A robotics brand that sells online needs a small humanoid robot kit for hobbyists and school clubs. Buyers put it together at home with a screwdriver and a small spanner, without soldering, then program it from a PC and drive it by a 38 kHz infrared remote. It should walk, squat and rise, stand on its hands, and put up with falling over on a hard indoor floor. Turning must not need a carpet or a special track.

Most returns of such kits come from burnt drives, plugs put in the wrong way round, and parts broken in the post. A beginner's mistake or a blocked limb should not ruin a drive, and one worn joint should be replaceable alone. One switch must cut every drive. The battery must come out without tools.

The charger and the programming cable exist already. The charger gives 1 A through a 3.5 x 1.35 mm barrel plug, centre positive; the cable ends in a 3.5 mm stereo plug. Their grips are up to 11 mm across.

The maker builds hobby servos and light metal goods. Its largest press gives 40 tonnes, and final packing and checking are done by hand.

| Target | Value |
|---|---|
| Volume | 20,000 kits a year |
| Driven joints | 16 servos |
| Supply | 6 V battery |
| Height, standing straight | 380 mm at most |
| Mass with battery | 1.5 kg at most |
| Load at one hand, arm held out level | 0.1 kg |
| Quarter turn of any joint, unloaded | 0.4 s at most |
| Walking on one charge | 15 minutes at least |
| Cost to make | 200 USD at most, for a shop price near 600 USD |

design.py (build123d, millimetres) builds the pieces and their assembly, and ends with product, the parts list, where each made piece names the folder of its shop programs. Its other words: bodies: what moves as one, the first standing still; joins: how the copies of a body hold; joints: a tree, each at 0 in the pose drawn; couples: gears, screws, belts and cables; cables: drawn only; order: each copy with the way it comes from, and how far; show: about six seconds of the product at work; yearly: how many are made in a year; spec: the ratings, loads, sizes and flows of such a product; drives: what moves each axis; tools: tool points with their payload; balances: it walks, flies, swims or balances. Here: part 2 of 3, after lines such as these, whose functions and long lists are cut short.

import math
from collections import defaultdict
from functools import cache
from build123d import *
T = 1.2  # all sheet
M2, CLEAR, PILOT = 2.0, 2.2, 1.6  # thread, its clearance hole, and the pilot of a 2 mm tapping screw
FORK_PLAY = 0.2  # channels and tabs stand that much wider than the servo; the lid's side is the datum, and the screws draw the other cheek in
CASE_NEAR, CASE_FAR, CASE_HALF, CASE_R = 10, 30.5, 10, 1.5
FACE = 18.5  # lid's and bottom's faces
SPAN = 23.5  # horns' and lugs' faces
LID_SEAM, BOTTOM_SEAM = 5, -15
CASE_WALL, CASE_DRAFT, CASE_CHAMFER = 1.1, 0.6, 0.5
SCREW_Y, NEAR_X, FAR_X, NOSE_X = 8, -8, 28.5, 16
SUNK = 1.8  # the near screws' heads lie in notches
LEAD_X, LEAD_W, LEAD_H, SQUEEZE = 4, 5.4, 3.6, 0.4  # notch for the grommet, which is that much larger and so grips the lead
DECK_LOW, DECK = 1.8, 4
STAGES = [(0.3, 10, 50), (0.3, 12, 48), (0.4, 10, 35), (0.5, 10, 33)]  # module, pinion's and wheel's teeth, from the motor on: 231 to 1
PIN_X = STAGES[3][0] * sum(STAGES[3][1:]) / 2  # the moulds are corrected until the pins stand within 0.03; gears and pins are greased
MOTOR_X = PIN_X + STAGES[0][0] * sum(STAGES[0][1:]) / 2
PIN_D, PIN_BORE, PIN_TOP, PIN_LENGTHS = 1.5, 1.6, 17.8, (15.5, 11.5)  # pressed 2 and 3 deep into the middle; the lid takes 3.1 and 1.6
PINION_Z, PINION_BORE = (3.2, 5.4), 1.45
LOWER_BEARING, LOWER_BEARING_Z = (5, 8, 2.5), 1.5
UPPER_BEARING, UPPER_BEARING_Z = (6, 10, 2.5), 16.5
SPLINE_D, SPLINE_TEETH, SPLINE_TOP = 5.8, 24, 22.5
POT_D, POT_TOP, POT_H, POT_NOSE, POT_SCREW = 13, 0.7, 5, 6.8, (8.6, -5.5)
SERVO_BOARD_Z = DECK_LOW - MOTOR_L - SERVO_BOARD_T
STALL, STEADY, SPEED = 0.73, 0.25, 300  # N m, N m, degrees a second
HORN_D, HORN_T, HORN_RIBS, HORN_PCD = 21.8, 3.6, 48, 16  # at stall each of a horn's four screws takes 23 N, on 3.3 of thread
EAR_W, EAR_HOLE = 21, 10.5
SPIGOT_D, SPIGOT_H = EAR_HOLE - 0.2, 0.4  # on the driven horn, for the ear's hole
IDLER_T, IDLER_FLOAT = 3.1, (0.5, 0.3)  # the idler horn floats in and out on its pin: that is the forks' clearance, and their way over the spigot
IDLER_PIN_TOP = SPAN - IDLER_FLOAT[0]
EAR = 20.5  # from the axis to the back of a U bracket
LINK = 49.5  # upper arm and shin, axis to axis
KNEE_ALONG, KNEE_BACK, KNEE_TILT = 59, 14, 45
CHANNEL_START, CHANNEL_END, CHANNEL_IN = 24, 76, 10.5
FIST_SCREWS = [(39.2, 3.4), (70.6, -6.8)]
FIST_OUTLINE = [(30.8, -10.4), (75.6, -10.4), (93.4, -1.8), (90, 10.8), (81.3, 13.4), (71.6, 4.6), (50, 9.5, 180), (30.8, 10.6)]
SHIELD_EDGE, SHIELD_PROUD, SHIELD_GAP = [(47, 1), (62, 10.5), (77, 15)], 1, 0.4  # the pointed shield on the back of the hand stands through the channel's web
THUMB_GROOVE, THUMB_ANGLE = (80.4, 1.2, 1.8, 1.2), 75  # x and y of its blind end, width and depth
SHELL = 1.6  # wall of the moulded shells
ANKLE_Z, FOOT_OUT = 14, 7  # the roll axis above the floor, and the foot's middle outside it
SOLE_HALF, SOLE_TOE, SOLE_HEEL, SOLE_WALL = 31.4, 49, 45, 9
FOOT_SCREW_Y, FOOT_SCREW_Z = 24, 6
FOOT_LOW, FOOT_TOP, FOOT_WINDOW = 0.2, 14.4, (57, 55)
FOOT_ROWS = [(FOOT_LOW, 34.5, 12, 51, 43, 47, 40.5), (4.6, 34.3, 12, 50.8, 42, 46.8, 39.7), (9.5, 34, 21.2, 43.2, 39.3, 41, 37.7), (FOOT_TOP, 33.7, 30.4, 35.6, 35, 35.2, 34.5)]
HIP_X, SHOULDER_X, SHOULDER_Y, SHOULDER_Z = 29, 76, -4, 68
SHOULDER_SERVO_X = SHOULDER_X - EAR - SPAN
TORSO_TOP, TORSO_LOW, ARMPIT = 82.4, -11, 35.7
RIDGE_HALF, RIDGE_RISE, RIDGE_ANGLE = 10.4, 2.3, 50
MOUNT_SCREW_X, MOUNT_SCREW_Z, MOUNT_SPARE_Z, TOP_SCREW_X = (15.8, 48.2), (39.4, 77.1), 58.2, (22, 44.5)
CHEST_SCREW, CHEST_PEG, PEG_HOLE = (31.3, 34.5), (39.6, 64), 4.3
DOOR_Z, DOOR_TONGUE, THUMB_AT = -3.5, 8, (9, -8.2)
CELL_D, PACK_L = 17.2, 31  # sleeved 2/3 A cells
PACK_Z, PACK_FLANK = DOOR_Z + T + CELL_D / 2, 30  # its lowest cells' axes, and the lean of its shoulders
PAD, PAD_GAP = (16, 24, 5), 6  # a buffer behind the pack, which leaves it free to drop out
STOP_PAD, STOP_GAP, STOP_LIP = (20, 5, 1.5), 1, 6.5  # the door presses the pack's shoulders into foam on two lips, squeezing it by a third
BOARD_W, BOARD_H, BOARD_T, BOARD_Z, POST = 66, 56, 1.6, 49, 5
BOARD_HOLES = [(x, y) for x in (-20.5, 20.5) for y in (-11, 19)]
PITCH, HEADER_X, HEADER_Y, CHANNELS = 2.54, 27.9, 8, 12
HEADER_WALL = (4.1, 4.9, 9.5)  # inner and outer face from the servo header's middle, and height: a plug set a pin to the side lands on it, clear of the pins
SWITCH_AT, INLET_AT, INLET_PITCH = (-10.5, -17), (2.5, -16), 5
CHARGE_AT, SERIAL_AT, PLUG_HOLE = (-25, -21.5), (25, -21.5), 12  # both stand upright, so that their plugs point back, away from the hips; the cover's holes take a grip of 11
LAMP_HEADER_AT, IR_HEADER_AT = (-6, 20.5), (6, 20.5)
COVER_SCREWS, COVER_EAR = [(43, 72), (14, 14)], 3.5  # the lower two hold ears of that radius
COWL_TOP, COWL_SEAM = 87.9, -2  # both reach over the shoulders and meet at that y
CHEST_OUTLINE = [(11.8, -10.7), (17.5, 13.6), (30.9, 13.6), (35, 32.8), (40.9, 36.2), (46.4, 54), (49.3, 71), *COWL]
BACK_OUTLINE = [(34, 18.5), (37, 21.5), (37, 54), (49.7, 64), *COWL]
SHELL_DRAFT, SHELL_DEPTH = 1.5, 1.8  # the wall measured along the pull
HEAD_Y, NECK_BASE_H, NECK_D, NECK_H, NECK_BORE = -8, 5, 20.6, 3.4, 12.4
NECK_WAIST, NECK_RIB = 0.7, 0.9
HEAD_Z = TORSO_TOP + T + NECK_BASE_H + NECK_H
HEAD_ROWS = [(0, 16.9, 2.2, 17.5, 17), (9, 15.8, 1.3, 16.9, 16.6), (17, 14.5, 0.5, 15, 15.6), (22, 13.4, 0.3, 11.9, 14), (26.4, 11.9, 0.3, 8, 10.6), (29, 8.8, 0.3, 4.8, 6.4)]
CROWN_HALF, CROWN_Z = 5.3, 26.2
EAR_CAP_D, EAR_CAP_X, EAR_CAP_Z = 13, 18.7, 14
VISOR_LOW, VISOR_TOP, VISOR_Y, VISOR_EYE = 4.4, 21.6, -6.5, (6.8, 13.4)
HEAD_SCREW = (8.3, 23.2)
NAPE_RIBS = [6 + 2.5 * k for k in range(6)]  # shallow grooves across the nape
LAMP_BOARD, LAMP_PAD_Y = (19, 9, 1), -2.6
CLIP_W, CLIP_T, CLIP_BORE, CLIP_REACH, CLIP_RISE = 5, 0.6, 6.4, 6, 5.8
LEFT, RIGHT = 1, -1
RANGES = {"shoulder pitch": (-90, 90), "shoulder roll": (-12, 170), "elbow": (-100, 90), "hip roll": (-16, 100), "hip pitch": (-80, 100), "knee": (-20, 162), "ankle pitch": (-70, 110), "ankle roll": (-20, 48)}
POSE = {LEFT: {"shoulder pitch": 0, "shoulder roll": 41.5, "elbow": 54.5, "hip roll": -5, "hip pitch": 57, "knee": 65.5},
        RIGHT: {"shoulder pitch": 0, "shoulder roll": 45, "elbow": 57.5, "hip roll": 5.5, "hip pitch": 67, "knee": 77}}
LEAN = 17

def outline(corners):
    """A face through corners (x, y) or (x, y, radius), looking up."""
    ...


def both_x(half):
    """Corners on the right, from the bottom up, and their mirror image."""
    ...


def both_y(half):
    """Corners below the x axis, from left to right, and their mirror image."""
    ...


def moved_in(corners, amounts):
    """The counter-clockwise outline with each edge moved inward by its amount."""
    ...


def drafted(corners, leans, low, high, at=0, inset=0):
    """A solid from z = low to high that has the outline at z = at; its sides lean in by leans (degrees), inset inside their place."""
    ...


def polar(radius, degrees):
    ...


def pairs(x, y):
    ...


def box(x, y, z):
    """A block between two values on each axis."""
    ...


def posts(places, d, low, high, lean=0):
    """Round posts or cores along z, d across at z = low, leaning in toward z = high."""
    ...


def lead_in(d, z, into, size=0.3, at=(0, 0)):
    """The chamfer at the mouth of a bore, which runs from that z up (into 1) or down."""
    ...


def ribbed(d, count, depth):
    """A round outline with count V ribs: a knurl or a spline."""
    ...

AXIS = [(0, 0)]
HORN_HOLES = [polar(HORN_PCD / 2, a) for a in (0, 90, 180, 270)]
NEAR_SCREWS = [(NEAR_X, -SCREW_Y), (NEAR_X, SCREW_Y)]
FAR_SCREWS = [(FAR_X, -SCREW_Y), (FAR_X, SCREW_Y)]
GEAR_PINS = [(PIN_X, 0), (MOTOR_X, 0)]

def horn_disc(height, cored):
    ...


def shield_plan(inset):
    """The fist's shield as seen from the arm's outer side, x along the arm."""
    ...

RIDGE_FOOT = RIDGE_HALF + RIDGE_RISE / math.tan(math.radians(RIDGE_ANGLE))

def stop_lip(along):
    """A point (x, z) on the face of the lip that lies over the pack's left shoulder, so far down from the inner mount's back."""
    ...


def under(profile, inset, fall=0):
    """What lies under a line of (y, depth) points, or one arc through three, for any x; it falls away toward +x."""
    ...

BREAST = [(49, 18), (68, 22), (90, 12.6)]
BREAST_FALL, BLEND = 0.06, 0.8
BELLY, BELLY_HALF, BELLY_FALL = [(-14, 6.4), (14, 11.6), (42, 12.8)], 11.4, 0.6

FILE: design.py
CHEST_BACK = -(FACE + T + COWL_SEAM) + 0.1  # depth of the cowl's rear edge


def chest_body(inset=0):
    """The chest's outer form, or what lies inset inside it: x across, y up the torso, z forward of the front plate."""
    low = CHEST_BACK - inset
    with BuildPart() as belly_plate:
        add(under([(-14, 4.2), (92, 15.6)], inset))
        add(box((-60, 60), (-14, 58), (low, 30)), mode=Mode.INTERSECT)
        sunk = drafted(both_x([(31.3, 6), (31.3, 53)]), [-50, -45, -50, 0], 4, 14, 11.5, -inset) - under([(-14, 2.8), (92, 14.2)], inset)
        add(sunk, mode=Mode.SUBTRACT)
    with BuildPart() as breast:
        add(drafted([(13.2, 55.6), (60, 55.6), (60, 89.5), (18.6, 89.5)], [30, 0, 0, 16], 4, 22, 15, inset))
        add(box((14, 60), (57, 89.5), (low, 5)))
        add(under(BREAST, inset, BREAST_FALL), mode=Mode.INTERSECT)
        if not inset:
            fillet(breast.faces().sort_by(Axis.Z)[-1].edges().filter_by(lambda e: e.center().X < 50 and e.center().Y < 85), BLEND)
        mirror(about=Plane.YZ)
    with BuildPart() as sternum:
        add(drafted(both_x([(10.2, 43.8), (19.5, 89.5)]), [35, 0, 35, 42], 4, 17, 12.3, inset))
        add(box((-16, 16), (57, 89.5), (low, 5)))
        add(under([(37, 11.3), (60, 13.6), (90, 7.2)], inset), mode=Mode.INTERSECT)
        if not inset:
            fillet(sternum.faces().sort_by(Axis.Z)[-1].edges().filter_by(lambda e: e.center().Y < 85), BLEND)
    with BuildPart() as belly:  # a band between two facets, bevelled against the sunk field
        add(drafted(both_x([(17.9, -13), (17.9, 11.5), (16.3, 22, 60), (12.9, 32.9)]), [25] * 7 + [0], 2, 15, 8, inset))
        facet = under([(y, depth + BELLY_FALL * (60 + BELLY_HALF)) for y, depth in BELLY], inset, BELLY_FALL)
        for roof in (under(BELLY, inset), facet, facet.mirror(Plane.YZ)):
            add(roof, mode=Mode.INTERSECT)
    with BuildPart() as body:
        add([belly_plate.part, breast.part, sternum.part, belly.part])
        add(drafted(both_x(CHEST_OUTLINE), SHELL_DRAFT, low, 22, 0, inset), mode=Mode.INTERSECT)
    return body.part


def torso_room(back):
    """What the torso takes out of a cover: all behind its rim, below the top plate's face."""
    top = TORSO_TOP + T + 0.05
    with BuildPart() as room:
        extrude(Plane.YZ * outline([(-40, 0), (top, 0), (top + 0.4, back - 5), (-40, back - 5)]), 80, both=True)
    return room.part


def chest_notches():
    """In the rim: for the front plate's ridge, and for the heads of the upper screws."""
    ridge = drafted(both_x([(RIDGE_FOOT + 1.2, -40), (RIDGE_FOOT + 1.2, TORSO_TOP)]), [35, 0, 35, 0], -1, RIDGE_RISE + 0.1)
    x, y = MOUNT_SCREW_X[1], MOUNT_SCREW_Z[1]
    return [ridge, box((x - 3, 80), (y - 2.5, y + 2.5), (-1, 2)), box((-80, 3 - x), (y - 2.5, y + 2.5), (-1, 2))]


@cache
def make_chest_shell():
    with BuildPart() as vent:  # a sunk field with three ribs
        with BuildSketch(Plane.XY.offset(8)):
            add(outline([(34, 57.3, 1.5), (44.8, 57.3, 1.5), (47, 69, 1.5), (34, 69, 1.5)]))
            with Locations(*[(39.6, 63.3 + 3.9 * k) for k in (-1, 0, 1)]):
                SlotOverall(8.8, 2, mode=Mode.SUBTRACT)
        extrude(amount=14)
        add(under(BREAST, 0.7, BREAST_FALL), mode=Mode.SUBTRACT)
        mirror(about=Plane.YZ)
    with BuildPart() as bosses:  # two for screws, and two pegs of crossed ribs
        add(posts(pairs(*CHEST_SCREW), 4, 0, 12, -0.6))
        for x, y in pairs(*CHEST_PEG):
            add([Pos(x, y) * Rot(Z=turn) * drafted(both_x([(PEG_HOLE / 2 - 0.15, -0.45), (PEG_HOLE / 2 - 0.15, 0.45)]), -0.55, -2, 20) for turn in (0, 90)])
        add(chest_body(SHELL / 2), mode=Mode.INTERSECT)
    with BuildPart() as chest:
        add(chest_body())
        add([chest_body(SHELL), torso_room(CHEST_BACK), *chest_notches(), vent.part], mode=Mode.SUBTRACT)
        add(bosses.part)
        add(posts(pairs(*CHEST_SCREW), PILOT, 0, 7.5), mode=Mode.SUBTRACT)
    return chest.part


BACK_FRONT = -(FACE + T - COWL_SEAM) + 0.1
BACK_DEPTH, DECK_DEPTH, COVER_FLOOR = 33.5, 19.4, 1.8  # of the hump, of the low deck round switch and sockets, and under the screws
SWITCH_H, SWITCH_THROW, SWITCH_RIM = 16, 20, (10.5, 15)


def back_body(inset=0):
    """The back cover's outer form, or what lies inset inside it: x across, y up the torso, z behind the rear plate."""
    with BuildPart() as hump:  # over the plugs, with a bay for the finger that works the switch
        add(drafted(both_x([(40, 38), (40, 79, 4)]), [8, 14, 8, 8], 14, BACK_DEPTH - inset, BACK_DEPTH, inset))
        add(drafted(both_x([(19.5, 20), (19.5, 47, 4)]), [-8, -20, -8, 0], 14, BACK_DEPTH, DECK_DEPTH, -inset), mode=Mode.SUBTRACT)
    with BuildPart() as body:
        add(under([(5, DECK_DEPTH), (70, DECK_DEPTH), (80, 17.5), (92, 11)], inset))
        add(hump.part)
        add(drafted(both_x(BACK_OUTLINE), SHELL_DRAFT - 0.5, BACK_FRONT - inset, BACK_DEPTH + 2, 0, inset), mode=Mode.INTERSECT)
    return body.part


def back_notches():
    """Open to the rim: a gate each side for the servos' leads, and notches for the battery's plug, the receiver's lead, and the screw heads of mounts and hip servos."""
    heads = [(MOUNT_SCREW_X[1], MOUNT_SCREW_Z[1]), (HIP_X + SCREW_Y, FAR_X)]
    gates = [Pos(side * 55, 0) * drafted(both_x([(25, 39.5), (25, 63.5)]), 1.5, -1, BACK_DEPTH - SHELL - 0.3) for side in (-1, 1)]
    return [*gates, Pos(INLET_AT[0], 0) * drafted(both_x([(6.5, -20), (6.5, 22)]), 1.5, -1, 13.5), drafted(both_x([(4, 76), (4, 120)]), 1.5, -1, 5),
            *[box(sorted((side * (x - 3), side * 80)), (y - 2.5, y + 2.5), (-1, 2)) for x, y in heads for side in (-1, 1)]]


def back_openings():
    """From outside: wells for the upper screws, the window that the switch stands through, holes for the charger's and the serial plug, and vents."""
    wells = posts(pairs(*COVER_SCREWS[0]), 4.4, COVER_FLOOR, BACK_DEPTH + 3, -0.6)
    (x, y), floor = [size / 2 + 0.5 for size in SWITCH_RIM], DECK_DEPTH - SHELL_DEPTH - 0.2
    window = Pos(SWITCH_AT[0], BOARD_Z + SWITCH_AT[1]) * drafted(both_x([(x, -y, 0.6), (x, y, 0.6)]), -2, floor, BACK_DEPTH, floor)
    holes = posts([(x, BOARD_Z + y) for x, y in (CHARGE_AT, SERIAL_AT)], PLUG_HOLE, floor, BACK_DEPTH, -2)
    return [*wells, window, *holes, *[drafted(both_x([(14, z, 0.9), (14, z + 2, 0.9)]), -2, BACK_DEPTH - 3, BACK_DEPTH + 3, BACK_DEPTH - 3) for z in (57, 62, 67, 72)]]


@cache
def make_back_cover():
    upper, lower = (pairs(*at) for at in COVER_SCREWS)
    with BuildPart() as tubes:
        add(posts(upper, 7, 0, 30, -0.6))
        add(back_body(SHELL / 2), mode=Mode.INTERSECT)
    with BuildPart() as cover:
        add(back_body())
        add([back_body(SHELL), torso_room(BACK_FRONT), *back_notches()], mode=Mode.SUBTRACT)
        add(tubes.part)
        for x, y in lower:  # flat ears, which leave room for the fingers beside the battery's plug
            extrude(Pos(x, 0) * outline(both_x([(COVER_EAR, y - COVER_EAR, 2), (COVER_EAR, BACK_OUTLINE[0][1] + SHELL / 2)])), COVER_FLOOR)
        add(back_openings() + posts(upper + lower, CLEAR, 0, COVER_FLOOR), mode=Mode.SUBTRACT)
    return cover.part


def fist_side(inset):
    """What lies under the fist's side face, which falls away beyond the channel's end."""
    with BuildPart() as below:
        extrude(Plane.XZ * outline([(20, -2), (95, -2), (95, FACE - 4 - inset), (CHANNEL_END + 1, FACE - inset), (20, FACE - inset)]), 20, both=True)
    return below.part


def fist_body(inset=0):
    """Half a fist, from its parting plane up."""
    back = -CHANNEL_IN - T - SHIELD_PROUD
    with BuildPart() as shield:  # it runs on over the knuckles
        add(drafted([(44, back), (CHANNEL_END, back), (92.8, -3.3), (90, 2), (44, -2)], [1, 3, 4, 1, 1], -inset, FACE, 0, inset))
        extrude(Plane.XZ * shield_plan(inset), 20, both=True, mode=Mode.INTERSECT)
    with BuildPart() as body:
        add(drafted(FIST_OUTLINE, [1, 3, 4, 4, 3, 2, 2, 1], -inset, FACE, 0, inset))
        add(fist_side(inset), mode=Mode.INTERSECT)
        add(shield.part)
        if not inset:  # room for the channel's bend
            extrude(Plane.YZ.offset(20) * outline([(-11.2, FACE - 2), (-9, FACE + 0.2), (-11.2, FACE + 0.2)]), 60, mode=Mode.SUBTRACT)
    return body.part


def thumb_groove(grown=0):
    """Between thumb and fingers; grown, it is the ridge under it."""
    x, y, width, depth = THUMB_GROOVE
    with BuildPart() as groove:
        extrude(Pos(x, y) * Rot(Z=THUMB_ANGLE) * outline(both_y([(-grown, -width / 2 - grown), (16, -width / 2 - grown)])), FACE + 1)
        add(fist_side(depth + grown), mode=Mode.SUBTRACT)
    return groove.part


def fist_half(front):
    with BuildPart() as half:
        add(fist_body())
        add([fist_body(SHELL) - thumb_groove(1.2), thumb_groove()], mode=Mode.SUBTRACT)
        add(posts(FIST_SCREWS, 4.4, FACE - 1, FACE - 7 if front else 0, 0.6))
        if front:
            add(posts(FIST_SCREWS, 2.6, FACE - 7, 0, 0.6) + posts(FIST_SCREWS, 2, 0, -2.5))  # pegs
        add(posts(FIST_SCREWS, PILOT, FACE, FACE - 5.5), mode=Mode.SUBTRACT)
        if not front:
            add(posts(FIST_SCREWS, 2.2, 0, 11, 0.6), mode=Mode.SUBTRACT)
            mirror(about=Plane.XY, mode=Mode.REPLACE)
    return half.part


@cache
def make_pegged_fist_half():
    return fist_half(True)


@cache
def make_socket_fist_half():
    return fist_half(False)


def foot_body(inset=0):
    """The foot shell's outer form, or what lies inset inside it."""
    sections = []
    for (z, half, facet, toe, toe_corner, heel, heel_corner), *shares in zip(FOOT_ROWS, (0.4, 0.4, 0.9, 1.4), (1, 1, 0.7, 0.4), (1, 0.4, 0.7, 1)):
        dx, dy, dz = (inset * share for share in shares)  # keeps the wall even on the slopes
        sections.append(Plane.XY.offset(z - dz) * outline(both_x([(facet - dx, dy - toe), (half - inset, dy - toe_corner), (half - inset, heel_corner - dy), (facet - dx, heel - dy)])))
    with BuildPart() as spur:  # on the heel
        add(drafted(both_x([(10.5, 37), (10.5, 45.8)]), 1, 3, 24, 6, inset))
        with Locations(Location((0, 40, -2), (90, 0, 0))):
            Cylinder(25 - inset, 30, mode=Mode.INTERSECT)
    with BuildPart() as body:
        loft(sections[:2], ruled=True)
        loft(sections[1:])
        add(spur.part)
    return body.part


def foot_screw_holes(side, reach=1):
    """Counterbored, along x."""
    holes = []
    for y in (-FOOT_SCREW_Y, FOOT_SCREW_Y):
        floor = Plane((side * (SOLE_HALF + T), y, FOOT_SCREW_Z), z_dir=(side, 0, 0))
        holes.append(Solid.make_cylinder(2.2, 2 + reach, floor).fuse(Solid.make_cylinder(CLEAR / 2, T + 0.1, floor.offset(-T))))
    return holes


@cache
def make_foot_shell():
    with BuildPart() as shell:
        add(foot_body())
        add(foot_body(SHELL), mode=Mode.SUBTRACT)
        for x, y in [(x, y) for x in (-1, 1) for y in (-FOOT_SCREW_Y, FOOT_SCREW_Y)]:  # pads that bear on the sole's walls
            pad = [(SOLE_HALF + 0.2, y - 3.6), (SOLE_HALF + 1.8, y - 3.6), (SOLE_HALF + 1.8, y + 3.6), (SOLE_HALF + 0.2, y + 3.6)]
            add(drafted(pad if x > 0 else [(-a, b) for a, b in pad[::-1]], -0.6, FOOT_LOW + 0.6, FOOT_TOP - 1, FOOT_LOW))
        extrude(Plane.XY.offset(FOOT_TOP - 3) * outline(both_x([(FOOT_WINDOW[0] / 2, -FOOT_WINDOW[1] / 2, 1), (FOOT_WINDOW[0] / 2, FOOT_WINDOW[1] / 2, 1)])), 4, mode=Mode.SUBTRACT)
        add(foot_screw_holes(1) + foot_screw_holes(-1), mode=Mode.SUBTRACT)
    return shell.part


def head_body(way, inset=0):
    """The helmet's front (way -1) or rear half, or what lies inset inside it; the halves part at y = 0."""
    sections = []
    for k, (z, half, step, ahead, behind) in enumerate(HEAD_ROWS):
        half, deep = half - inset, way * ((ahead if way < 0 else behind) - inset)
        z += inset * (0, 0, 0, -0.4, -0.7, -1)[k] - 0.5 * (k == 0)
        side = [Vector(half, -way * inset / 2, z), Vector(half - 0.3, 0.24 * deep, z)] + [Vector(half - 0.3 - step, 0.32 * deep, z)] * (way < 0)
        facet = Vector(min(CROWN_HALF, 0.45 * half), deep, z)
        bulge = (side[-1] + facet) / 2 + Vector(1, way).normalized() * abs(deep) * (0.09 if way < 0 else 0.15)
        right = [*[Edge.make_line(a, b) for a, b in zip(side, side[1:])], Edge.make_three_point_arc(side[-1], bulge, facet)]
        across = [Edge.make_line(p, Vector(-p.X, p.Y, z)) for p in (facet, side[0])]
        sections.append(Face(Wire([*right, across[0], *[e.mirror(Plane.YZ) for e in right[::-1]], across[1]])))
    with BuildPart() as body:
        loft(sections)
    return body.part


def crown_groove(grown=0):
    """Runs from the brow over the top to the nape."""
    floor = [(-14.4, 18.4), (-7.6, CROWN_Z - 0.3), (0, CROWN_Z), (8, CROWN_Z - 0.3), (13.2, 20), (17.6, 10), (24, 10), (24, 40), (-24, 40), (-24, 18.4)]
    with BuildPart() as groove:
        extrude(Plane.YZ * outline(moved_in(floor, -grown)), 8, both=True)
        plan = [(CROWN_HALF + 0.4, -30), (CROWN_HALF, 0), (CROWN_HALF + 0.4, 30)]
        extrude(outline(moved_in(both_x(plan), -grown)), 45, mode=Mode.INTERSECT)
    return groove.part


def visor_field(grown=0, floor=VISOR_Y):
    """The pocket across the face that the visor fills."""
    sections = []
    for y, more in ((floor, grown), (-22, grown + 0.3)):
        low, top = [[(x, y, z) for x, z in arc] for arc in ([(-18, 10.8 - more), (0, VISOR_LOW - more), (18, 10.8 - more)], [(18, 13.6 + more), (0, VISOR_TOP + more), (-18, 13.6 + more)])]
        sections.append(Face(Wire([Edge.make_three_point_arc(*low), Edge.make_line(low[2], top[0]), Edge.make_three_point_arc(*top), Edge.make_line(top[2], low[0])])))
    with BuildPart() as field:
        loft(sections, ruled=True)
    return field.part


def along_y(places, d, start, end, lean=0):
    """Posts or cores along y, at (x, z)."""
    return [Rot(X=90) * p for p in posts(places, d, -start, -end, lean)]


def head_room(way, inset):
    with BuildPart() as room:
        add(head_body(way, inset))
        add(crown_groove(inset), mode=Mode.SUBTRACT)
        if way < 0:
            add(visor_field(inset, VISOR_Y + inset * 0.75), mode=Mode.SUBTRACT)
        extrude(Plane.YZ * outline(both_x([(25, inset + 0.5), (25, 40)]) + [(0, inset)]), 25, both=True, mode=Mode.INTERSECT)  # draft on the floor
        tip, radius = EAR_CAP_X - 1.5 - 0.6 * inset, EAR_CAP_D / 2 - 1.2 - 0.6 * inset
        revolve(Pos(0, 0, EAR_CAP_Z) * outline(both_x([(tip, 0), (tip - 0.8, radius)])), Axis((0, 0, EAR_CAP_Z), (1, 0, 0)))
        add(posts(AXIS, NECK_BORE + 2 * (SHELL - inset), -NECK_H - 1, 5))
    return room.part


def neck_pilot(way):
    return posts([(0, way * HORN_PCD / 2)], PILOT, -NECK_H - 1, SHELL + 0.6)


def nape_wells():
    return along_y(pairs(*HEAD_SCREW), 4.1, 2, 16, -0.6)


def head_half(way):
    cap = [(12, 0), (12, EAR_CAP_D / 2), (EAR_CAP_X - 2, EAR_CAP_D / 2 - 0.2, 1.4), (EAR_CAP_X - 0.4, EAR_CAP_D / 2 - 3.4, 2), (EAR_CAP_X, 0)]
    top = HEAD_ROWS[-1][0]
    with BuildPart() as caps:
        revolve(Pos(0, 0, EAR_CAP_Z) * outline(cap), Axis((0, 0, EAR_CAP_Z), (1, 0, 0)))
        add(box((EAR_CAP_X - 0.9, 20), (-8, 8), (EAR_CAP_Z - 0.7, EAR_CAP_Z + 0.7)), mode=Mode.SUBTRACT)
        mirror(about=Plane.YZ)
    with BuildPart() as waist:  # a groove round the neck, crossed by eight upright ribs
        revolve(Plane.XZ * outline([(NECK_D / 2 - NECK_WAIST, 0.4), (NECK_D / 2 - NECK_WAIST, -1.6, 1.5), (NECK_D / 2 + NECK_WAIST, -3), (NECK_D / 2 + NECK_WAIST, 0.4)]), Axis.Z)
        with Locations(*pairs(polar(NECK_D / 2, 45)[0], 0), (0, 0)):
            Box(NECK_RIB, 2 * NECK_D, 8, mode=Mode.SUBTRACT)
        Box(2 * NECK_D, 2 * NECK_RIB, 8, mode=Mode.SUBTRACT)
    with BuildPart() as neck:
        add(posts(AXIS, NECK_D, -NECK_H, 1))
        add(waist.part, mode=Mode.SUBTRACT)
    with BuildPart() as half:
        add(head_body(way))
        extrude(Plane.YZ * outline([(-25, 0.5), (0, 0), (25, 0.5), (25, top - 1.1), (0, top - 0.1), (-25, top - 1.1)]), 25, both=True, mode=Mode.INTERSECT)  # draft
        add([part & box((-25, 25), sorted((0, way * 25)), (-10, 40)) for part in (caps.part, neck.part)])
        add([crown_groove(), head_room(way, SHELL)], mode=Mode.SUBTRACT)
        add(neck_pilot(way), mode=Mode.SUBTRACT)
        if way < 0:
            add(visor_field(), mode=Mode.SUBTRACT)
            add(box((12.6, 18), (VISOR_Y, VISOR_Y + 0.2), (VISOR_EYE[1] - 1.7, VISOR_EYE[1] + 1.7)), mode=Mode.SUBTRACT)  # room for the scar of the visor's gate
            add([boss & head_body(way, SHELL / 2) for boss in along_y(pairs(*HEAD_SCREW), 4.4, 0, -10, -1)])
            add(along_y(pairs(*HEAD_SCREW), PILOT, 0, -5) + along_y(pairs(*VISOR_EYE), CLEAR, -3, -8) + along_y([(0, VISOR_EYE[1])], 8, -3, -8), mode=Mode.SUBTRACT)
        else:
            add([boss & head_body(way, SHELL / 2) for boss in along_y(pairs(*HEAD_SCREW), 6.4, 0, 14, -1)])
            add(along_y(pairs(*HEAD_SCREW), CLEAR, 0, 2) + nape_wells(), mode=Mode.SUBTRACT)
            surface = head_room(way, 0.5)
            add([box((-3.5, 3.5), (8, 20), (z - 0.5, z + 0.5)) - surface for z in NAPE_RIBS], mode=Mode.SUBTRACT)
    return half.part


@cache
def make_face_half():
    return head_half(-1)


@cache
def make_nape_half():
    return head_half(1)


@cache
def make_visor():
    with BuildPart() as visor:
        add(head_body(-1, -0.3))
        add(visor_field(-0.15), mode=Mode.INTERSECT)
        add(head_body(-1, 1.1), mode=Mode.SUBTRACT)
        add([boss & head_body(-1, 0.4) for boss in along_y(pairs(*VISOR_EYE), 4.2, VISOR_Y, -18, -0.6)])
        add(along_y(pairs(*VISOR_EYE), PILOT + 0.1, VISOR_Y, VISOR_Y - 5), mode=Mode.SUBTRACT)
    return visor.part


@cache
def make_neck_base():
    with BuildPart() as base:
        add(horn_disc(NECK_BASE_H, 2.9))
        add(posts(AXIS, EAR_HOLE - 0.2, 0, -T - 0.6, 3))  # pilot, which also bushes the top plate's hole for the lamp's wires
        add(posts(HORN_HOLES, CLEAR, 0, NECK_BASE_H) + posts(AXIS, 8, -T - 0.6, NECK_BASE_H, 0.6), mode=Mode.SUBTRACT)
    return base.part


# ======== Boards, battery and other bought parts

@cache
def make_controller_board():
    with BuildPart() as board:
        extrude(outline(both_x([(BOARD_W / 2, -BOARD_H / 2, 2), (BOARD_W / 2, BOARD_H / 2, 2)])), BOARD_T)
        add(posts(BOARD_HOLES, CLEAR, 0, BOARD_T) + [hole for d, places in SOCKET_HOLES for hole in posts(places, d, 0, BOARD_T)], mode=Mode.SUBTRACT)
        with BuildSketch():  # the driver reaches the chest's screws through these notches
            with Locations(*pairs(CHEST_SCREW[0] + 2, CHEST_SCREW[1] - BOARD_Z)):
                SlotCenterToCenter(4, PEG_HOLE)
        extrude(amount=BOARD_T, mode=Mode.SUBTRACT)
    return board.part


@cache
def make_lamp_board():
    width, height, thickness = LAMP_BOARD
    with BuildPart() as board:
        extrude(outline(both_x([(width / 2, -height / 2, 1), (width / 2, height / 2, 1)])), thickness)
        add(posts(pairs(VISOR_EYE[0], 0), CLEAR, 0, thickness), mode=Mode.SUBTRACT)
    return board.part


def header_pins(rows, poles):
    return [((i - (poles - 1) / 2) * PITCH, (k - (rows - 1) / 2) * PITCH) for k in range(rows) for i in range(poles)]


@cache
def make_header(rows):
    """Rows of three pins at 2.54 mm; the solder tails are left off"""
    with BuildPart() as header:
        add(box((-1.5 * PITCH, 1.5 * PITCH), (-rows * PITCH / 2, rows * PITCH / 2), (0, 2.5)))
        if rows > 1:  # the servo headers' walls, on a wider foot
            (inner, outer, top), end = HEADER_WALL, rows * PITCH / 2
            add([box((-outer, outer), (-end, end), (0, 2.5)), *[box(x, (-end, end), (0, top)) for x in ((-outer, -inner), (inner, outer))]])
        add([box((x - 0.32, x + 0.32), (y - 0.32, y + 0.32), (2.5, 8.5)) for x, y in header_pins(rows, 3)])
    return header.part


PLUG_H = 14


@cache
def make_lead_plug():
    with BuildPart() as plug:
        extrude(outline([(-3.9, -1.22), (3.9, -1.22), (3.9, 0.6), (3.3, 1.22), (-3.3, 1.22), (-3.9, 0.6)]), PLUG_H)  # the header doesn't key it; plus is the middle pole, so a turned plug does no harm
        add([box((x - 0.32, x + 0.32), (-0.32, 0.32), (0, 6.5)) for x, _ in header_pins(1, 3)], mode=Mode.SUBTRACT)
    return plug.part


# The battery's socket and plug are of the XT30 pattern; the origin lies between the socket's two pins, and its mouth looks toward -y
INLET_W, INLET_H, INLET_BACK, INLET_MOUTH, INLET_DEEP = 10.2, 5.2, -4.1, -13.1, 6
INLET_PIN, INLET_LEG, INLET_LEGS, INLET_GRIP = 1.6, 0.7, pairs(5.5, -10), 10
INLET_PINS = pairs(INLET_PITCH / 2, 0)


def inlet_section(wall, y):
    """The section at that y; two cut corners key the plug."""
    x, z = INLET_W / 2 - wall, INLET_H / 2 - wall
    return Plane((0, y, INLET_H / 2), x_dir=(1, 0, 0), z_dir=(0, -1, 0)) * outline(both_y([(-x, 1.2 - z), (1.2 - x, -z), (x, -z, 0.3)]))

@cache
def make_battery_socket():
    with BuildPart() as socket:
        extrude(inlet_section(0, INLET_BACK), INLET_BACK - INLET_MOUTH)
        extrude(inlet_section(0.6, INLET_MOUTH + INLET_DEEP), INLET_DEEP, mode=Mode.SUBTRACT)
        add(along_y([(x, INLET_H / 2) for x, _ in INLET_PINS], 2, INLET_MOUTH + 1, INLET_PIN / 2 + 0.2))
        add(posts(INLET_PINS, INLET_PIN, INLET_H / 2, -BOARD_T - 1))
        add([box((x - 0.8, x + 0.8), (y - 1, y + 1), (0, INLET_H / 2)) - box((-4.6, 4.6), (y - 1, y + 1), (0, INLET_H)) for x, y in INLET_LEGS])
        add(posts(INLET_LEGS, INLET_LEG, 0, -BOARD_T - 1))  # soldered, they take the plug's pull
    return socket.part


@cache
def make_battery_plug():
    with BuildPart() as plug:
        extrude(inlet_section(0.62, INLET_MOUTH + INLET_DEEP - 0.2), INLET_DEEP - 0.2)
        extrude(inlet_section(0, INLET_MOUTH), INLET_GRIP)
        add(along_y([(x, INLET_H / 2) for x, _ in INLET_PINS], 2, INLET_MOUTH, INLET_MOUTH + INLET_DEEP), mode=Mode.SUBTRACT)
    return plug.part


# The charge socket takes a 3.5 x 1.35 barrel plug, centre plus; the serial socket a 3.5 mm stereo plug
CHARGE_BODY, CHARGE_MOUTH, CHARGE_PIN, CHARGE_DEEP = (7.6, 7.6, 10.5), 3.9, 1.3, 8.5
CHARGE_TAGS = [(0, 2.8), (0, -2.8), (-2.8, 0)]  # pin, sleeve and switch
SERIAL_BODY, SERIAL_NOSE, SERIAL_BORE, SERIAL_REACH = (9, 8, 10.5), (6, 4.5), 3.6, 14.5
SERIAL_TAGS = [(0, -3), (-3.2, 1.6), (3.2, 1.6)]  # sleeve, tip and ring
SOCKET_TAG = (1.2, 0.3, BOARD_T + 1.2)


def make_charge_body():
    high = CHARGE_BODY[2]
    with BuildPart() as body:
        Box(*CHARGE_BODY, align=(Align.CENTER, Align.CENTER, Align.MIN))
        fillet(body.edges().filter_by(Axis.Z), 1)
        add([*posts(AXIS, CHARGE_MOUTH, high - CHARGE_DEEP, high), lead_in(CHARGE_MOUTH, high, -1)], mode=Mode.SUBTRACT)
    return body.part


def make_charge_metal():
    high = CHARGE_BODY[2]
    with BuildPart() as metal:
        add(posts(AXIS, CHARGE_PIN, high - CHARGE_DEEP, high - 1))
        fillet(metal.edges().group_by(Axis.Z)[-1], 0.3 * CHARGE_PIN)
        with Locations(*CHARGE_TAGS):
            Box(*SOCKET_TAG, align=(Align.CENTER, Align.CENTER, Align.MAX))
    return metal.part


def make_serial_body():
    top = SERIAL_BODY[2] + SERIAL_NOSE[1]
    with BuildPart() as body:
        Box(*SERIAL_BODY, align=(Align.CENTER, Align.CENTER, Align.MIN))
        fillet(body.edges().filter_by(Axis.Z), 1)
        add(posts(AXIS, SERIAL_NOSE[0], SERIAL_BODY[2], top))
        add([*posts(AXIS, SERIAL_BORE, top - SERIAL_REACH, top), lead_in(SERIAL_BORE, top, -1)], mode=Mode.SUBTRACT)
    return body.part


def make_serial_tags():
    with BuildPart() as tags:
        with Locations(*SERIAL_TAGS):
            Box(*SOCKET_TAG, align=(Align.CENTER, Align.CENTER, Align.MAX))
    return tags.part


# their holes in the board: the charger's tags, the serial tags, the battery socket's pins and its legs
SOCKET_HOLES = [(d, [(at[0] + x, at[1] + y) for x, y in places]) for d, at, places in (
    (1.5, CHARGE_AT, CHARGE_TAGS), (1.5, SERIAL_AT, SERIAL_TAGS), (INLET_PIN + 0.3, INLET_AT, INLET_PINS), (INLET_LEG + 0.3, INLET_AT, INLET_LEGS))]


@cache
def make_switch_housing():
    x, y = (size / 2 for size in SWITCH_RIM)
    with BuildPart() as housing:
        add([box((-4.3, 4.3), (-6.8, 6.8), (0, SWITCH_H - 1.5)), box((-x, x), (-y, y), (SWITCH_H - 1.5, SWITCH_H))])
        add(box((-3.6, 3.6), (-6, 6), (SWITCH_H - 5, SWITCH_H)), mode=Mode.SUBTRACT)
        with Locations(Location((0, 0, SWITCH_H - 1.2), (0, 90, 0))):
            Cylinder(0.75, 8.4, mode=Mode.SUBTRACT)
    return housing.part


@cache
def make_switch_rocker():
    with BuildPart() as rocker:
        extrude(Plane.YZ * outline(both_x([(4.9, -1), (4.9, 3.8, 0.5), (0, 3.1)])), 3.5, both=True)
        Cylinder(0.7, 8.2, rotation=(0, 90, 0))
    return rocker.part


CELLS = [*pairs(CELL_D / 2, 0), *pairs(CELL_D / 2, CELL_D), (0, CELL_D * (1 + math.sin(math.radians(60))))]


@cache
def make_battery_pack():
    """Five cells in a shrunk sleeve; the origin lies between the lowest two."""
    with BuildPart() as pack:
        with BuildSketch():
            Polygon(*both_x([CELLS[1], CELLS[3], CELLS[4]]), align=None)
            offset(amount=CELL_D / 2)
        extrude(amount=PACK_L)
        fillet(pack.edges().filter_by(Plane.XY), 1)
    return pack.part


def pad_outline(sizes):
    length, width, _ = sizes
    radius = min(length, width) / 5
    return both_x([(length / 2, -width / 2, radius), (length / 2, width / 2, radius)])


@cache
def make_battery_pad():
    with BuildPart() as pad:
        extrude(outline(pad_outline(PAD)), PAD[2])
    return pad.part


@cache
def make_stop_pad():
    with BuildPart() as pad:
        extrude(outline(pad_outline(STOP_PAD)), STOP_PAD[2])
    return pad.part


@cache
def make_ir_receiver():
    with BuildPart() as receiver:
        extrude(outline(both_x([(3.2, -3.5, 0.6), (3.2, 3.5, 0.6)])), 3.8)
        with Locations((0, -0.8, 3.8)):
            Sphere(1.9)
    return receiver.part


@cache
def make_cable_clip():
    """A P clip: its screw on z, its loop toward +x."""
    outside = CLIP_BORE / 2 + CLIP_T
    root = CLIP_REACH - outside
    with BuildPart() as clip:
        extrude(outline(both_y([(-CLIP_W / 2, -CLIP_W / 2, 2.4), (root, -CLIP_W / 2)])), 2 * CLIP_T)
        add(box((root, root + 2 * CLIP_T), (-CLIP_W / 2, CLIP_W / 2), (0, CLIP_RISE)))
        add(along_y([(CLIP_REACH, CLIP_RISE)], 2 * outside, -CLIP_W / 2, CLIP_W / 2))
        add(along_y([(CLIP_REACH, CLIP_RISE)], CLIP_BORE, -CLIP_W / 2, CLIP_W / 2) + posts(AXIS, CLEAR, 0, 2), mode=Mode.SUBTRACT)
    return clip.part


@cache
def make_screw(d, length, tapping=True, washer=0):
    """Pan head with a cross recess, on a washer flange if it has one; the tapping screws have the blunt point for plastics."""
    head, high = (1.7 * d if d == M2 else 1.9 * d, 0.75 * d) if tapping else (2 * d, 0.8 * d)
    tip = [(0.35 * d, -length), (d / 2, 0.3 * d - length)] if tapping else [(0.38 * d, -length), (d / 2, 0.12 * d - length)]
    flange = [(washer / 2, 0), (washer / 2, 0.5), (head / 2, 0.5)] if washer else [(head / 2, 0)]
    with BuildPart() as screw:
        revolve(Plane.XZ * outline([(0, -length), *tip, (d / 2, 0), *flange, (head / 2, high, 0.36 * d), (0, high)]), Axis.Z)
        for turn in (0, 90):
            extrude(Plane.XZ.rotated((0, 0, turn)) * outline(both_x([(0.15 * d, 0.35 * high), (0.5 * d, high)])), 0.12 * d, both=True, mode=Mode.SUBTRACT)
    return screw.part


@cache
def make_nut():
    with BuildPart() as nut:
        extrude(outline([polar(2.31, a) for a in range(0, 360, 60)]), 1.6)
        add(Solid.make_cone(1.9, 1.6, 0.6, Plane.XY.offset(1.6)))
        add(posts(AXIS, M2, 0, 2.2), mode=Mode.SUBTRACT)
    return nut.part


@cache
def make_board_post():
    with BuildPart() as post:
        extrude(outline([polar(2.31, a) for a in range(30, 390, 60)]), POST)
        add(posts(AXIS, M2, -3, 0))
        add(posts(AXIS, M2, POST - 3.5, POST), mode=Mode.SUBTRACT)
    return post.part


@cache
def make_thumb_screw():
    with BuildPart() as screw:
        extrude(ribbed(6.4, 20, 0.3), 6)
        add(posts(AXIS, M2, -4, 0))
    return screw.part


# ======== Assembly

X, Y, Z = Vector(1, 0, 0), Vector(0, 1, 0), Vector(0, 0, 1)
SIDE = {LEFT: "left", RIGHT: "right"}
PLACES, BODIES = defaultdict(list), defaultdict(list, torso=[])
JOINTS, JOINS, COUPLES, DRIVES, CABLES, SERVOS = [], [], [], [], [], {}


def frame(origin, x, z):
    return Plane(origin, x_dir=x, z_dir=z).location


def point(place, *at):
    return (place * Pos(*at)).position


def way(place, direction):
    return point(place, direction) - place.position


def numbers(vector):
    return [round(v, 4) for v in vector]


def put(piece, place, body):
    """Sets a copy in its place on a body, and gives its name."""
    PLACES[piece].append(place)
    BODIES[body].append(f"{piece}-{len(PLACES[piece])}")
    return BODIES[body][-1]


def step(copies, place=None, direction=None, travel=None):
    """One step of the order: what comes, and from which direction of that place."""
    copies = copies if isinstance(copies, list) else [copies]
    return {"put": copies, "from": numbers(way(place, direction)), "travel": travel} if place else {"put": copies}


def group(name, steps, *approach):
    """Steps built aside, and the step that brings them in."""
    return [{"group": name, "steps": steps}, step("@" + name, *approach)]


def screws(piece, place, holes, z, up, body, travel=30):
    """Screws through holes of that place, their heads on its +z side (up 1) or -z side at that height."""
    return step([put(piece, place * Pos(x, y, z) * Rot(X=0 if up > 0 else 180), body) for x, y in holes], place, Z * up, travel)


def leg_frames(side, torso):
    """Each link's axes, from the hip down; the ankle sets the sole flat."""
    pose = POSE[side]
    hip = torso * Pos(side * HIP_X, 0, 0) * Rot(Y=-side * pose["hip roll"])
    thigh = hip * Pos(0, 0, -2 * EAR) * Rot(X=-pose["hip pitch"])
    shin = thigh * Pos(0, KNEE_BACK, -KNEE_ALONG) * Rot(X=pose["knee"])
    up = way(shin.inverse(), Z)
    pose["ankle pitch"], pose["ankle roll"] = math.degrees(math.atan2(up.Y, up.Z)), side * math.degrees(math.asin(up.X))
    ankle = shin * Pos(0, 0, -LINK) * Rot(X=-pose["ankle pitch"])
    return {"hip": hip, "thigh": thigh, "shin": shin, "ankle": ankle, "foot": ankle * Pos(0, 0, -2 * EAR) * Rot(Y=side * pose["ankle roll"])}


def arm_frames(side, torso):
    pose = POSE[side]
    yoke = torso * Pos(side * SHOULDER_X, SHOULDER_Y, SHOULDER_Z) * Rot(X=-pose["shoulder pitch"])
    upper = yoke * Rot(Y=-side * pose["shoulder roll"])
    return {"yoke": yoke, "upper arm": upper, "forearm": upper * Pos(0, 0, -LINK) * Rot(Y=side * pose["elbow"])}


def stand():
    """The torso's place: it leans forward, and sideways until both soles are on the floor."""
    sway = 0
    for _ in range(12):
        heights = {side: leg_frames(side, Rot(Y=sway) * Rot(X=LEAN))["foot"].position.Z for side in SIDE}
        sway += math.degrees((heights[LEFT] - heights[RIGHT]) / (2 * HIP_X))
    return Pos(0, 0, ANKLE_Z - heights[LEFT]) * Rot(Y=sway) * Rot(X=LEAN)


TORSO = stand()
LINKS = {side: {"torso": TORSO, **leg_frames(side, TORSO), **arm_frames(side, TORSO)} for side in SIDE}
FRONT = TORSO * frame((0, -FACE - T, 0), X, -Y)  # on the front plate's outer face: x across, y up, z out
REAR = TORSO * frame((0, FACE + T, 0), -X, Y)
BOARD = REAR * Pos(0, BOARD_Z, POST)
HEAD = TORSO * Pos(0, HEAD_Y, HEAD_Z)


def body_of(side, link):
    return link if link == "torso" else f"{SIDE[side]} {link}"


def clear_way(side, joint):
    """What moves out of the way before a joint can run through its whole range."""
    own, other = SIDE[side], SIDE[-side]
    first = {"shoulder roll": {f"{own} elbow": -POSE[side]["elbow"] - 25}, "elbow": {f"{own} shoulder roll": 45}, "hip roll": {f"{own} shoulder roll": 100, f"{other} shoulder roll": 100, f"{other} hip roll": 30}}
    return {"after": first[joint]} if joint in first else {}


class Servo:
    """One joint: the hinge between two links, and the servo that drives it."""

    def __init__(self, side, joint, parent, child, axis, holder, case, toward, lead, lug, idler=True):
        """axis: in the child's axes; holder: the link that carries the case; case: its place there; toward: where the other link's bracket points; lead: the side, in the holder's axes, on which the lead leaves."""
        links, other = LINKS[side], child if holder == parent else parent
        self.name, self.lug, self.idler = f"{SIDE[side]} {joint}", lug, idler
        self.case, self.body, self.horn_body = links[holder] * case, body_of(side, holder), body_of(side, other)
        self.lead_side = round(math.copysign(1, way(case, Y).dot(lead)))
        self.clips = {}
        axis, drawn = way(links[child], axis), POSE[side][joint]
        JOINTS.append({"name": self.name, "type": "hinge", "on": body_of(side, parent), "moves": body_of(side, child), "at": numbers(self.case.position), "axis": numbers(axis),
                       "range": [round(end - drawn, 2) for end in RANGES[joint]], **clear_way(side, joint)})
        self.sense = round(axis.dot(way(self.case, Z))) * (1 if holder == parent else -1)  # the horn's turn in the case, for a degree of the joint
        bracket = way(self.case.inverse(), way(links[other], toward))
        horn_angle = math.degrees(math.atan2(bracket.Y, bracket.X))
        self.horn = self.case * Rot(Z=horn_angle)
        tooth = 360 / SPLINE_TEETH  # the horn goes on the spline's nearest tooth at mid travel
        self.output_angle = horn_angle - tooth * round((horn_angle - self.sense * (drawn - sum(RANGES[joint]) / 2)) / tooth)
        self.steps = self.build()
        SERVOS[side, joint] = self

    def train(self):
        """The three compound gears and the motor's shaft, from the output back, each turned into mesh on a hinge of its own."""
        copies, angle, last, ratio = [self.output], self.output_angle, self.name, self.sense
        for piece, (_, leaves, teeth), x in zip(("Third gear", "Second gear", "First gear", "Motor pinion"), STAGES[::-1], (PIN_X, MOTOR_X) * 2):
            beyond = piece != "First gear"  # its pinion lies on the +x side of the wheel that it drives
            angle = 180 * beyond + 180 / leaves - teeth / leaves * (angle - 180 * (not beyond))
            body = f"{self.name} {piece.lower()}"
            place = self.case * Pos(x, 0, PINION_Z[0] * (piece == "Motor pinion")) * Rot(Z=angle % 360)
            copies.append(put(piece, place, body))
            JOINTS.append({"name": body, "type": "hinge", "on": self.body, "moves": body, "at": numbers(point(self.case, x, 0, DECK)), "axis": numbers(way(self.case, Z))})
            COUPLES.append({"follows": body, "drive": last, "ratio": -ratio * teeth / leaves, "between": [copies[-1], copies[-2]]})
            last, ratio = body, 1
        return copies[1:], last

    def build(self):
        """The servo as its factory puts it together."""
        case, body, style = self.case, self.body, "Lug" if self.lug else "Flat"
        fixed = lambda piece, *at: put(piece, case * Pos(*at), body)
        turning = lambda piece, z=0: put(piece, case * Pos(0, 0, z) * Rot(Z=self.output_angle), self.horn_body)
        grommet = put("Grommet", case * frame((LEAD_X, self.lead_side * (CASE_HALF - CASE_WALL), BOTTOM_SEAM), -X * self.lead_side, Y * self.lead_side), body)
        self.output = turning("Output gear")
        (third, second, first, pinion), rotor = self.train()
        middle, lid, bottom = fixed(SIDE[self.lead_side].capitalize() + " lead middle", 0, 0, 0), fixed(style + " lid", 0, 0, 0), put(style + " bottom", case * Rot(X=180), body)
        can, shaft = fixed("Motor can", MOTOR_X, 0, DECK_LOW), put("Motor shaft", case * Pos(MOTOR_X, 0, DECK_LOW), rotor)
        board = fixed("Servo board", 0, 0, SERVO_BOARD_Z)
        pins = [fixed(piece, x, 0, PIN_TOP - length) for piece, (x, _), length in zip(("Long gear pin", "Short gear pin"), GEAR_PINS, PIN_LENGTHS)]
        lower = [fixed("Lower bearing outer ring", 0, 0, LOWER_BEARING_Z), turning("Lower bearing inner ring", LOWER_BEARING_Z)]
        upper = [fixed("Upper bearing outer ring", 0, 0, UPPER_BEARING_Z), turning("Upper bearing inner ring", UPPER_BEARING_Z)]
        JOINS.extend([[pinion, shaft, "press"], [can, board, "solder"], [can, middle, "glue"], *[[pin, middle, "press"] for pin in pins]])
        JOINS.extend([[lower[0], middle, "press"], [upper[0], lid, "press"], [lower[1], self.output, "press"], [upper[1], self.output, "press"]])  # pushed in by hand; the shoulders hold them
        DRIVES.append({"joint": self.name, "by": [can, shaft], "rated": STEADY, "peak": STALL, "speed": SPEED})
        return [step(middle), step(lower, case, Z, 8), {"put": [first], "path": [numbers(way(case, X * -2.4)), numbers(way(case, Z * 8))]},  # it slides in under the hood
                step(pins, case, Z, 18), step([fixed("Potentiometer", 0, 0, 0), turning("Potentiometer shaft")], case, -Z, 25),
                screws("Potentiometer screw", case, [POT_SCREW], POT_TOP - POT_H, -1, body), step(grommet, case, -Z, 8),
                *group(self.name + " motor", [step([can, shaft]), step(pinion, case, Z, 6), step(board, case, -Z, 5)], case, -Z, 25),
                step(second, case, Z, 14), step(self.output, case, Z, 20), step(third, case, Z, 16), step(upper, case, Z, 8),
                step(lid, case, Z, 20), step(bottom, case, -Z, 6),
                screws("Case screw", case, NEAR_SCREWS, SUNK - FACE, -1, body)]

    def unit(self, *approach, horns=True):
        return group(self.name + " servo", self.steps + (self.horns() if horns else []), *approach)

    def horns(self):
        """The driven horn goes on while the servo is powered and holds mid travel."""
        steps = [step(put("Driven horn", self.horn * Pos(0, 0, SPAN - HORN_T), self.horn_body), self.case, Z, 6)]
        if self.idler:
            self.idler_horn = put("Idler horn", self.horn * Rot(X=180) * Pos(0, 0, SPAN - IDLER_T), self.horn_body)
            steps.append(step(self.idler_horn, self.case, -Z, 6))
        return steps

    def forked(self, name, steps, place, direction):
        """A group slides in with the idler horn pushed back, until the fork's ear drops over the spigot."""
        over = way(self.case, Z) * (SPIGOT_H + 0.05)
        return [{"group": name, "steps": steps}, {"put": ["@" + name], "path": [numbers(over), numbers(way(place, direction) * 30)], "aside": {self.idler_horn: numbers(over)}}]

    def clip(self, place, hole, body, play=0):
        """A cable clip under a screw on the bottom's side, its loop pointing away from the servo's middle."""
        at = place * frame((*hole, -SPAN - play - T), Y * math.copysign(1, hole[1]), -Z)
        self.clips[body] = at
        return step(put("Cable clip", at, body), place, -Z, 10)

    def centre_screws(self):
        steps = [screws("Centre screw", self.horn, AXIS, SPAN + SPIGOT_H, 1, self.horn_body)]
        return steps + [screws("Idler screw", self.case, AXIS, -IDLER_PIN_TOP, -1, self.body)] if self.idler else steps

    def horn_screws(self, clip_toward=None):
        """Fastens the bracket on both horns; with a clip under the outer screw that lies that way."""
        steps, holes = [screws("Horn screw", self.horn, HORN_HOLES, SPAN + T, 1, self.horn_body)], list(HORN_HOLES)
        if clip_toward:
            hole = holes.pop(1 if way(self.horn, Y).dot(clip_toward) > 0 else 3)
            steps += [self.clip(self.horn, hole, self.horn_body), screws("Tapping screw", self.horn, [hole], -SPAN - T - 2 * CLIP_T, -1, self.horn_body)]
        return steps + [screws("Horn screw", self.horn, holes, -SPAN - T, -1, self.horn_body)] if self.idler else steps

    def lid_screws(self):
        steps = [screws("Case screw", self.case, FAR_SCREWS, (SPAN if self.lug else FACE) + T, 1, self.body)]
        return steps + [screws("Tapping screw", self.case, [(NOSE_X, 0)], SPAN + T, 1, self.body)] if self.lug else steps

    def bottom_screws(self, clip_side=0, play=0):
        """play: between the bottom and a fork's cheek, before the screws draw it in."""
        if not self.lug:
            return [screws("Flat bottom screw", self.case, FAR_SCREWS, -FACE - play - T, -1, self.body)]
        steps = [screws("Tapping screw", self.case, [(NOSE_X, 0)], -SPAN - play - T, -1, self.body)]
        for hole in FAR_SCREWS:
            clipped = hole[1] * clip_side > 0
            steps += [self.clip(self.case, hole, self.body, play)] if clipped else []
            steps.append(screws("Lug bottom screw", self.case, [hole], -SPAN - play - T - 2 * CLIP_T * clipped, -1, self.body))
        return steps

    def link_plates(self, clip_side):
        """Two plates on the lugs, which reach on to the next servo's horns."""
        plate = lambda z: put("Link plate", self.case * Pos(LINK, 0, z) * Rot(Z=180), self.body)
        return [step(plate(SPAN), self.case, Z, 6), *self.lid_screws(), step(plate(-SPAN - T), self.case, -Z, 6), *self.bottom_screws(clip_side)]


def cross(body, pitch, roll):
    """Two U brackets back to back; the nuts lie in the one that pitches."""
    holes = HORN_HOLES[::2]
    return [step(put("U bracket", pitch, body)), step(put("U bracket", roll, body), pitch, Z, 6), screws("Cross screw", pitch, holes, EAR + T, 1, body),
            step([put("Nut", pitch * Pos(x, y, EAR - T) * Rot(X=180), body) for x, y in holes], pitch, -Z, 6)]


def leg(side):
    """The steps that build a leg from the foot up and hang it on the hip's horns."""
    links, name, hip_roll = LINKS[side], SIDE[side], SERVOS[side, "hip roll"]
    hip, thigh, shin, ankle, foot = (links[k] for k in ("hip", "thigh", "shin", "ankle", "foot"))
    inward, knee_way = X * -side, Vector(0, -polar(1, KNEE_TILT)[1], polar(1, KNEE_TILT)[0])
    hip_pitch = Servo(side, "hip pitch", "hip", "thigh", -X, "thigh", frame((0, 0, 0), -Z, inward), Z, -Y, True)
    knee = Servo(side, "knee", "thigh", "shin", X, "thigh", frame((0, KNEE_BACK, -KNEE_ALONG), knee_way, inward), -Z, -Y, True)
    ankle_pitch = Servo(side, "ankle pitch", "shin", "ankle", -X, "shin", frame((0, 0, -LINK), Z, inward), -Z, -Y, True)
    ankle_roll = Servo(side, "ankle roll", "ankle", "foot", Y * side, "foot", frame((0, 0, 0), X * side, -Y), Z, Z, False)
    sole, on_foot, case = foot * Pos(side * FOOT_OUT, FORK_PLAY / 2, -ANKLE_Z), ankle_roll.body, ankle_roll.case
    low, high = sorted(FAR_SCREWS, key=lambda hole: hole[1] * side)
    foot_steps = [step(put("Sole", sole, on_foot)), *ankle_roll.unit(foot, Z, 25),
                  screws("Case screw", case, [low], FACE + T, 1, on_foot), screws("Case screw", case, [high], FACE, 1, on_foot), screws("Tapping screw", case, [(NOSE_X, low[1])], FACE + T, 1, on_foot),
                  screws("Flat bottom screw", case, [low], -FACE - FORK_PLAY - T, -1, on_foot), screws("Flat bottom screw", case, [high], -FACE, -1, on_foot),
                  *ankle_roll.forked(name + " ankle cross", cross(name + " ankle", ankle * frame((0, 0, 0), X, -Z), ankle * frame((0, 0, -2 * EAR), Y, Z)), ankle, Z),
                  *ankle_roll.centre_screws(), *ankle_roll.horn_screws(),
                  {"put": [put("Foot shell", sole, on_foot)], "path": [numbers(v) for v in (way(sole, Z * 12), way(sole, inward * (FOOT_OUT - 0.5)), way(ankle, Z * 65))]},
                  *[screws("Plate screw", sole * frame((0, 0, 0), Y, X * x), pairs(FOOT_SCREW_Y, x * FOOT_SCREW_Z), SOLE_HALF + T, 1, on_foot) for x in (-1, 1)]]
    shin_steps = [*ankle_pitch.unit(), *ankle_pitch.link_plates(-ankle_pitch.lead_side),
                  *ankle_pitch.forked(name + " foot", foot_steps, ankle, -Z), *ankle_pitch.centre_screws(), *ankle_pitch.horn_screws(way(ankle, Y))]
    steps = [step(put("Thigh channel", thigh * frame((side * FORK_PLAY / 2, 0, 0), -Z, -X), knee.body)), *hip_pitch.unit(thigh, Y, 35), *hip_pitch.lid_screws(), *hip_pitch.bottom_screws(play=FORK_PLAY),
             *knee.unit(thigh, Y, 45), *knee.lid_screws(), *knee.bottom_screws(-knee.lead_side, FORK_PLAY),
             *knee.forked(name + " shin", shin_steps, shin, -Z), *knee.centre_screws(), *knee.horn_screws(way(shin, Y)),
             *hip_pitch.forked(name + " hip cross", cross(name + " hip", hip * frame((0, 0, -2 * EAR), X, Z), hip * frame((0, 0, 0), Y, -Z)), hip, Z),
             *hip_pitch.centre_screws(), *hip_pitch.horn_screws(way(hip, Y))]
    return [*hip_roll.forked(name + " leg", steps, hip, -Z), *hip_roll.centre_screws(), *hip_roll.horn_screws()]


def shoulder(side):
    """The pitch servo between its two mounts, with the yoke on its horn."""
    name, yoke = SIDE[side].capitalize(), LINKS[side]["yoke"]
    pitch = Servo(side, "shoulder pitch", "torso", "yoke", -X, "torso", frame((side * SHOULDER_SERVO_X, SHOULDER_Y, SHOULDER_Z), -Z, X * side), Y, Y, False, idler=False)
    (x, z), (c, s) = stop_lip(STOP_LIP - 0.3 - STOP_PAD[1] / 2), polar(1, PACK_FLANK)
    lip = TORSO * frame((side * x, 0, z), Y, (-side * c, 0, -s))
    inner, stop = put(name + " inner mount", TORSO, "torso"), put("Stop pad", lip, "torso")
    JOINS.append([stop, inner, "glue"])  # the foam is self-adhesive
    return [*pitch.unit(horns=False), step(put(name + " outer mount", TORSO, "torso"), pitch.case, Z, 12), *pitch.lid_screws(),
            step(inner, pitch.case, -Z, 14), *pitch.bottom_screws(), step(stop, lip, Z, 4),
            *pitch.horns(), *pitch.centre_screws(), step(put("U bracket", yoke * frame((0, 0, 0), Y, X * -side), pitch.horn_body), yoke, X * side, 10), *pitch.horn_screws()]


def arm(side):
    """The steps that build an arm from the fist up to the shoulder's mounts."""
    links, name, shoulder_steps = LINKS[side], SIDE[side], shoulder(side)
    yoke, upper, forearm = (links[k] for k in ("yoke", "upper arm", "forearm"))
    roll = Servo(side, "shoulder roll", "yoke", "upper arm", Y * -side, "upper arm", frame((0, 0, 0), -Z, -Y), X * -side, X * side, True)
    elbow = Servo(side, "elbow", "upper arm", "forearm", Y * side, "forearm", frame((0, 0, 0), -Z, -Y), Z, X * side, False)
    hand, body = forearm * frame((0, 0, 0), -Z, Y * side), elbow.body
    fist = [step(put("Pegged fist half", hand, body)), step(put("Socket fist half", hand, body), hand, -Z, 6)]
    return [step(put("Forearm channel", hand * Pos(0, 0, side * FORK_PLAY / 2), body)), *elbow.unit(hand, Y, 25), *elbow.lid_screws(), *elbow.bottom_screws(play=FORK_PLAY),
            *group(name + " fist", fist, hand, Y, 25), *[screws("Tapping screw", hand, FIST_SCREWS, up * (FACE + FORK_PLAY * (up == side) + T), up, body) for up in (1, -1)],
            *elbow.forked(name + " upper arm", [*roll.unit(), *roll.link_plates(roll.lead_side)], upper, Z), *elbow.centre_screws(), *elbow.horn_screws(),
            *roll.forked(name + " shoulder", shoulder_steps, yoke, X * -side), *roll.centre_screws(), *roll.horn_screws()]


def head():
    """Built on the top plate."""
    face, nape = put("Face half", HEAD, "torso"), put("Nape half", HEAD, "torso")
    from_behind, bulkhead = HEAD * frame((0, 0, 0), -X, Y), VISOR_Y + 0.75 * SHELL
    receiver = put("IR receiver", HEAD * Pos(0, 0, CROWN_Z) * Rot(X=math.degrees(math.atan(0.3 / 7.6))) * Pos(0, -3.6, 0), "torso")
    JOINS.append([receiver, face, "glue"])  # double-sided tape
    helmet = [step(face), step(put("Visor", HEAD, "torso"), HEAD, -Y, 15),
              step(put("Lamp board", HEAD * frame((0, bulkhead + LAMP_BOARD[2], VISOR_EYE[1]), X, -Y), "torso"), HEAD, Y, 10),
              screws("Tapping screw", from_behind, pairs(*VISOR_EYE), bulkhead + LAMP_BOARD[2], 1, "torso"), step(nape, HEAD, Y, 10),
              screws("Tapping screw", from_behind, pairs(*HEAD_SCREW), 2, 1, "torso"), step(receiver, HEAD, Z, 8)]
    top = TORSO * Pos(0, 0, TORSO_TOP)
    return [step(put("Top plate", top, "torso")), step(put("Neck base", top * Pos(0, HEAD_Y, T), "torso"), top, Z, 6), *group("helmet", helmet, top, Z, 6),
            screws("Neck screw", top * Pos(0, HEAD_Y, 0), HORN_HOLES[1::2], 0, -1, "torso")]


def trunk():
    steps, mount_holes = [step(put("Front plate", FRONT * Pos(0, 0, -T), "torso"))], [p for x in MOUNT_SCREW_X for z in MOUNT_SCREW_Z for p in pairs(x, z)]
    for side, name in SIDE.items():
        hip = Servo(side, "hip roll", "torso", "hip", Y * -side, "torso", frame((side * HIP_X, 0, 0), Z, -Y), -Z, X * side, False)
        steps += [*group(name + " arm", arm(side), TORSO, Y, 10), *hip.unit(TORSO, Y, 45, horns=False), *hip.lid_screws()]
    rear, pad = put("Rear plate", REAR * Pos(0, 0, -T), "torso"), put("Battery pad", REAR * Pos(0, 22, -T) * Rot(X=180), "torso")
    JOINS.append([pad, rear, "glue"])  # the foam is self-adhesive
    steps += [screws("Plate screw", FRONT, mount_holes, 0, 1, "torso"), *group("head", head(), TORSO, Z, 20),
              screws("Plate screw", TORSO, [p for x in TOP_SCREW_X for p in pairs(x, 0)], TORSO_TOP + T, 1, "torso"),
              step(put("Chest shell", FRONT, "torso"), FRONT, Z, 25), screws("Tapping screw", FRONT, pairs(*CHEST_SCREW), -T, -1, "torso", 45),
              *group("rear plate", [step(rear), step(pad, REAR, -Z, 4)], REAR, Z, 12), screws("Plate screw", REAR, mount_holes, 0, 1, "torso")]
    for side in SIDE:
        steps += [*SERVOS[side, "hip roll"].bottom_screws(), *SERVOS[side, "hip roll"].horns()]
    return steps


PACK = TORSO * frame((0, FACE - PAD_GAP, PACK_Z), X, -Y)


def battery():
    """The door hooks into the front plate and swings up. With the plug pulled and the door off, the pack drops out, its lead sliding down the rear plate's slot."""
    door = {"put": [put("Battery door", TORSO, "torso")], "from": numbers(way(TORSO * Rot(X=-15), Y)), "travel": 45,
            "turn": {"at": numbers(point(TORSO, 0, -FACE - RIDGE_RISE - T / 2, DOOR_Z + T / 2)), "axis": numbers(way(TORSO, X)), "angle": -15}}
    return [step(put("Battery pack", PACK, "torso"), TORSO, -Z, 62), door, screws("Thumb screw", REAR, pairs(*THUMB_AT), 0, 1, "torso")]


CHANNEL_ORDER = ["ankle roll", "ankle pitch", "knee", "hip pitch", "hip roll", "elbow", "shoulder roll", "shoulder pitch"]  # on each header, from below
BOARD_TOP = BOARD * Pos(0, 0, BOARD_T)
PLUGS = {(side, joint): BOARD_TOP * Pos(-side * HEADER_X, HEADER_Y + (k - (CHANNELS - 1) / 2) * PITCH, 2.5) for side in SIDE for k, joint in enumerate(CHANNEL_ORDER)}
PLUGS.update(lamp=BOARD_TOP * Pos(*LAMP_HEADER_AT, 2.5), receiver=BOARD_TOP * Pos(*IR_HEADER_AT, 2.5))
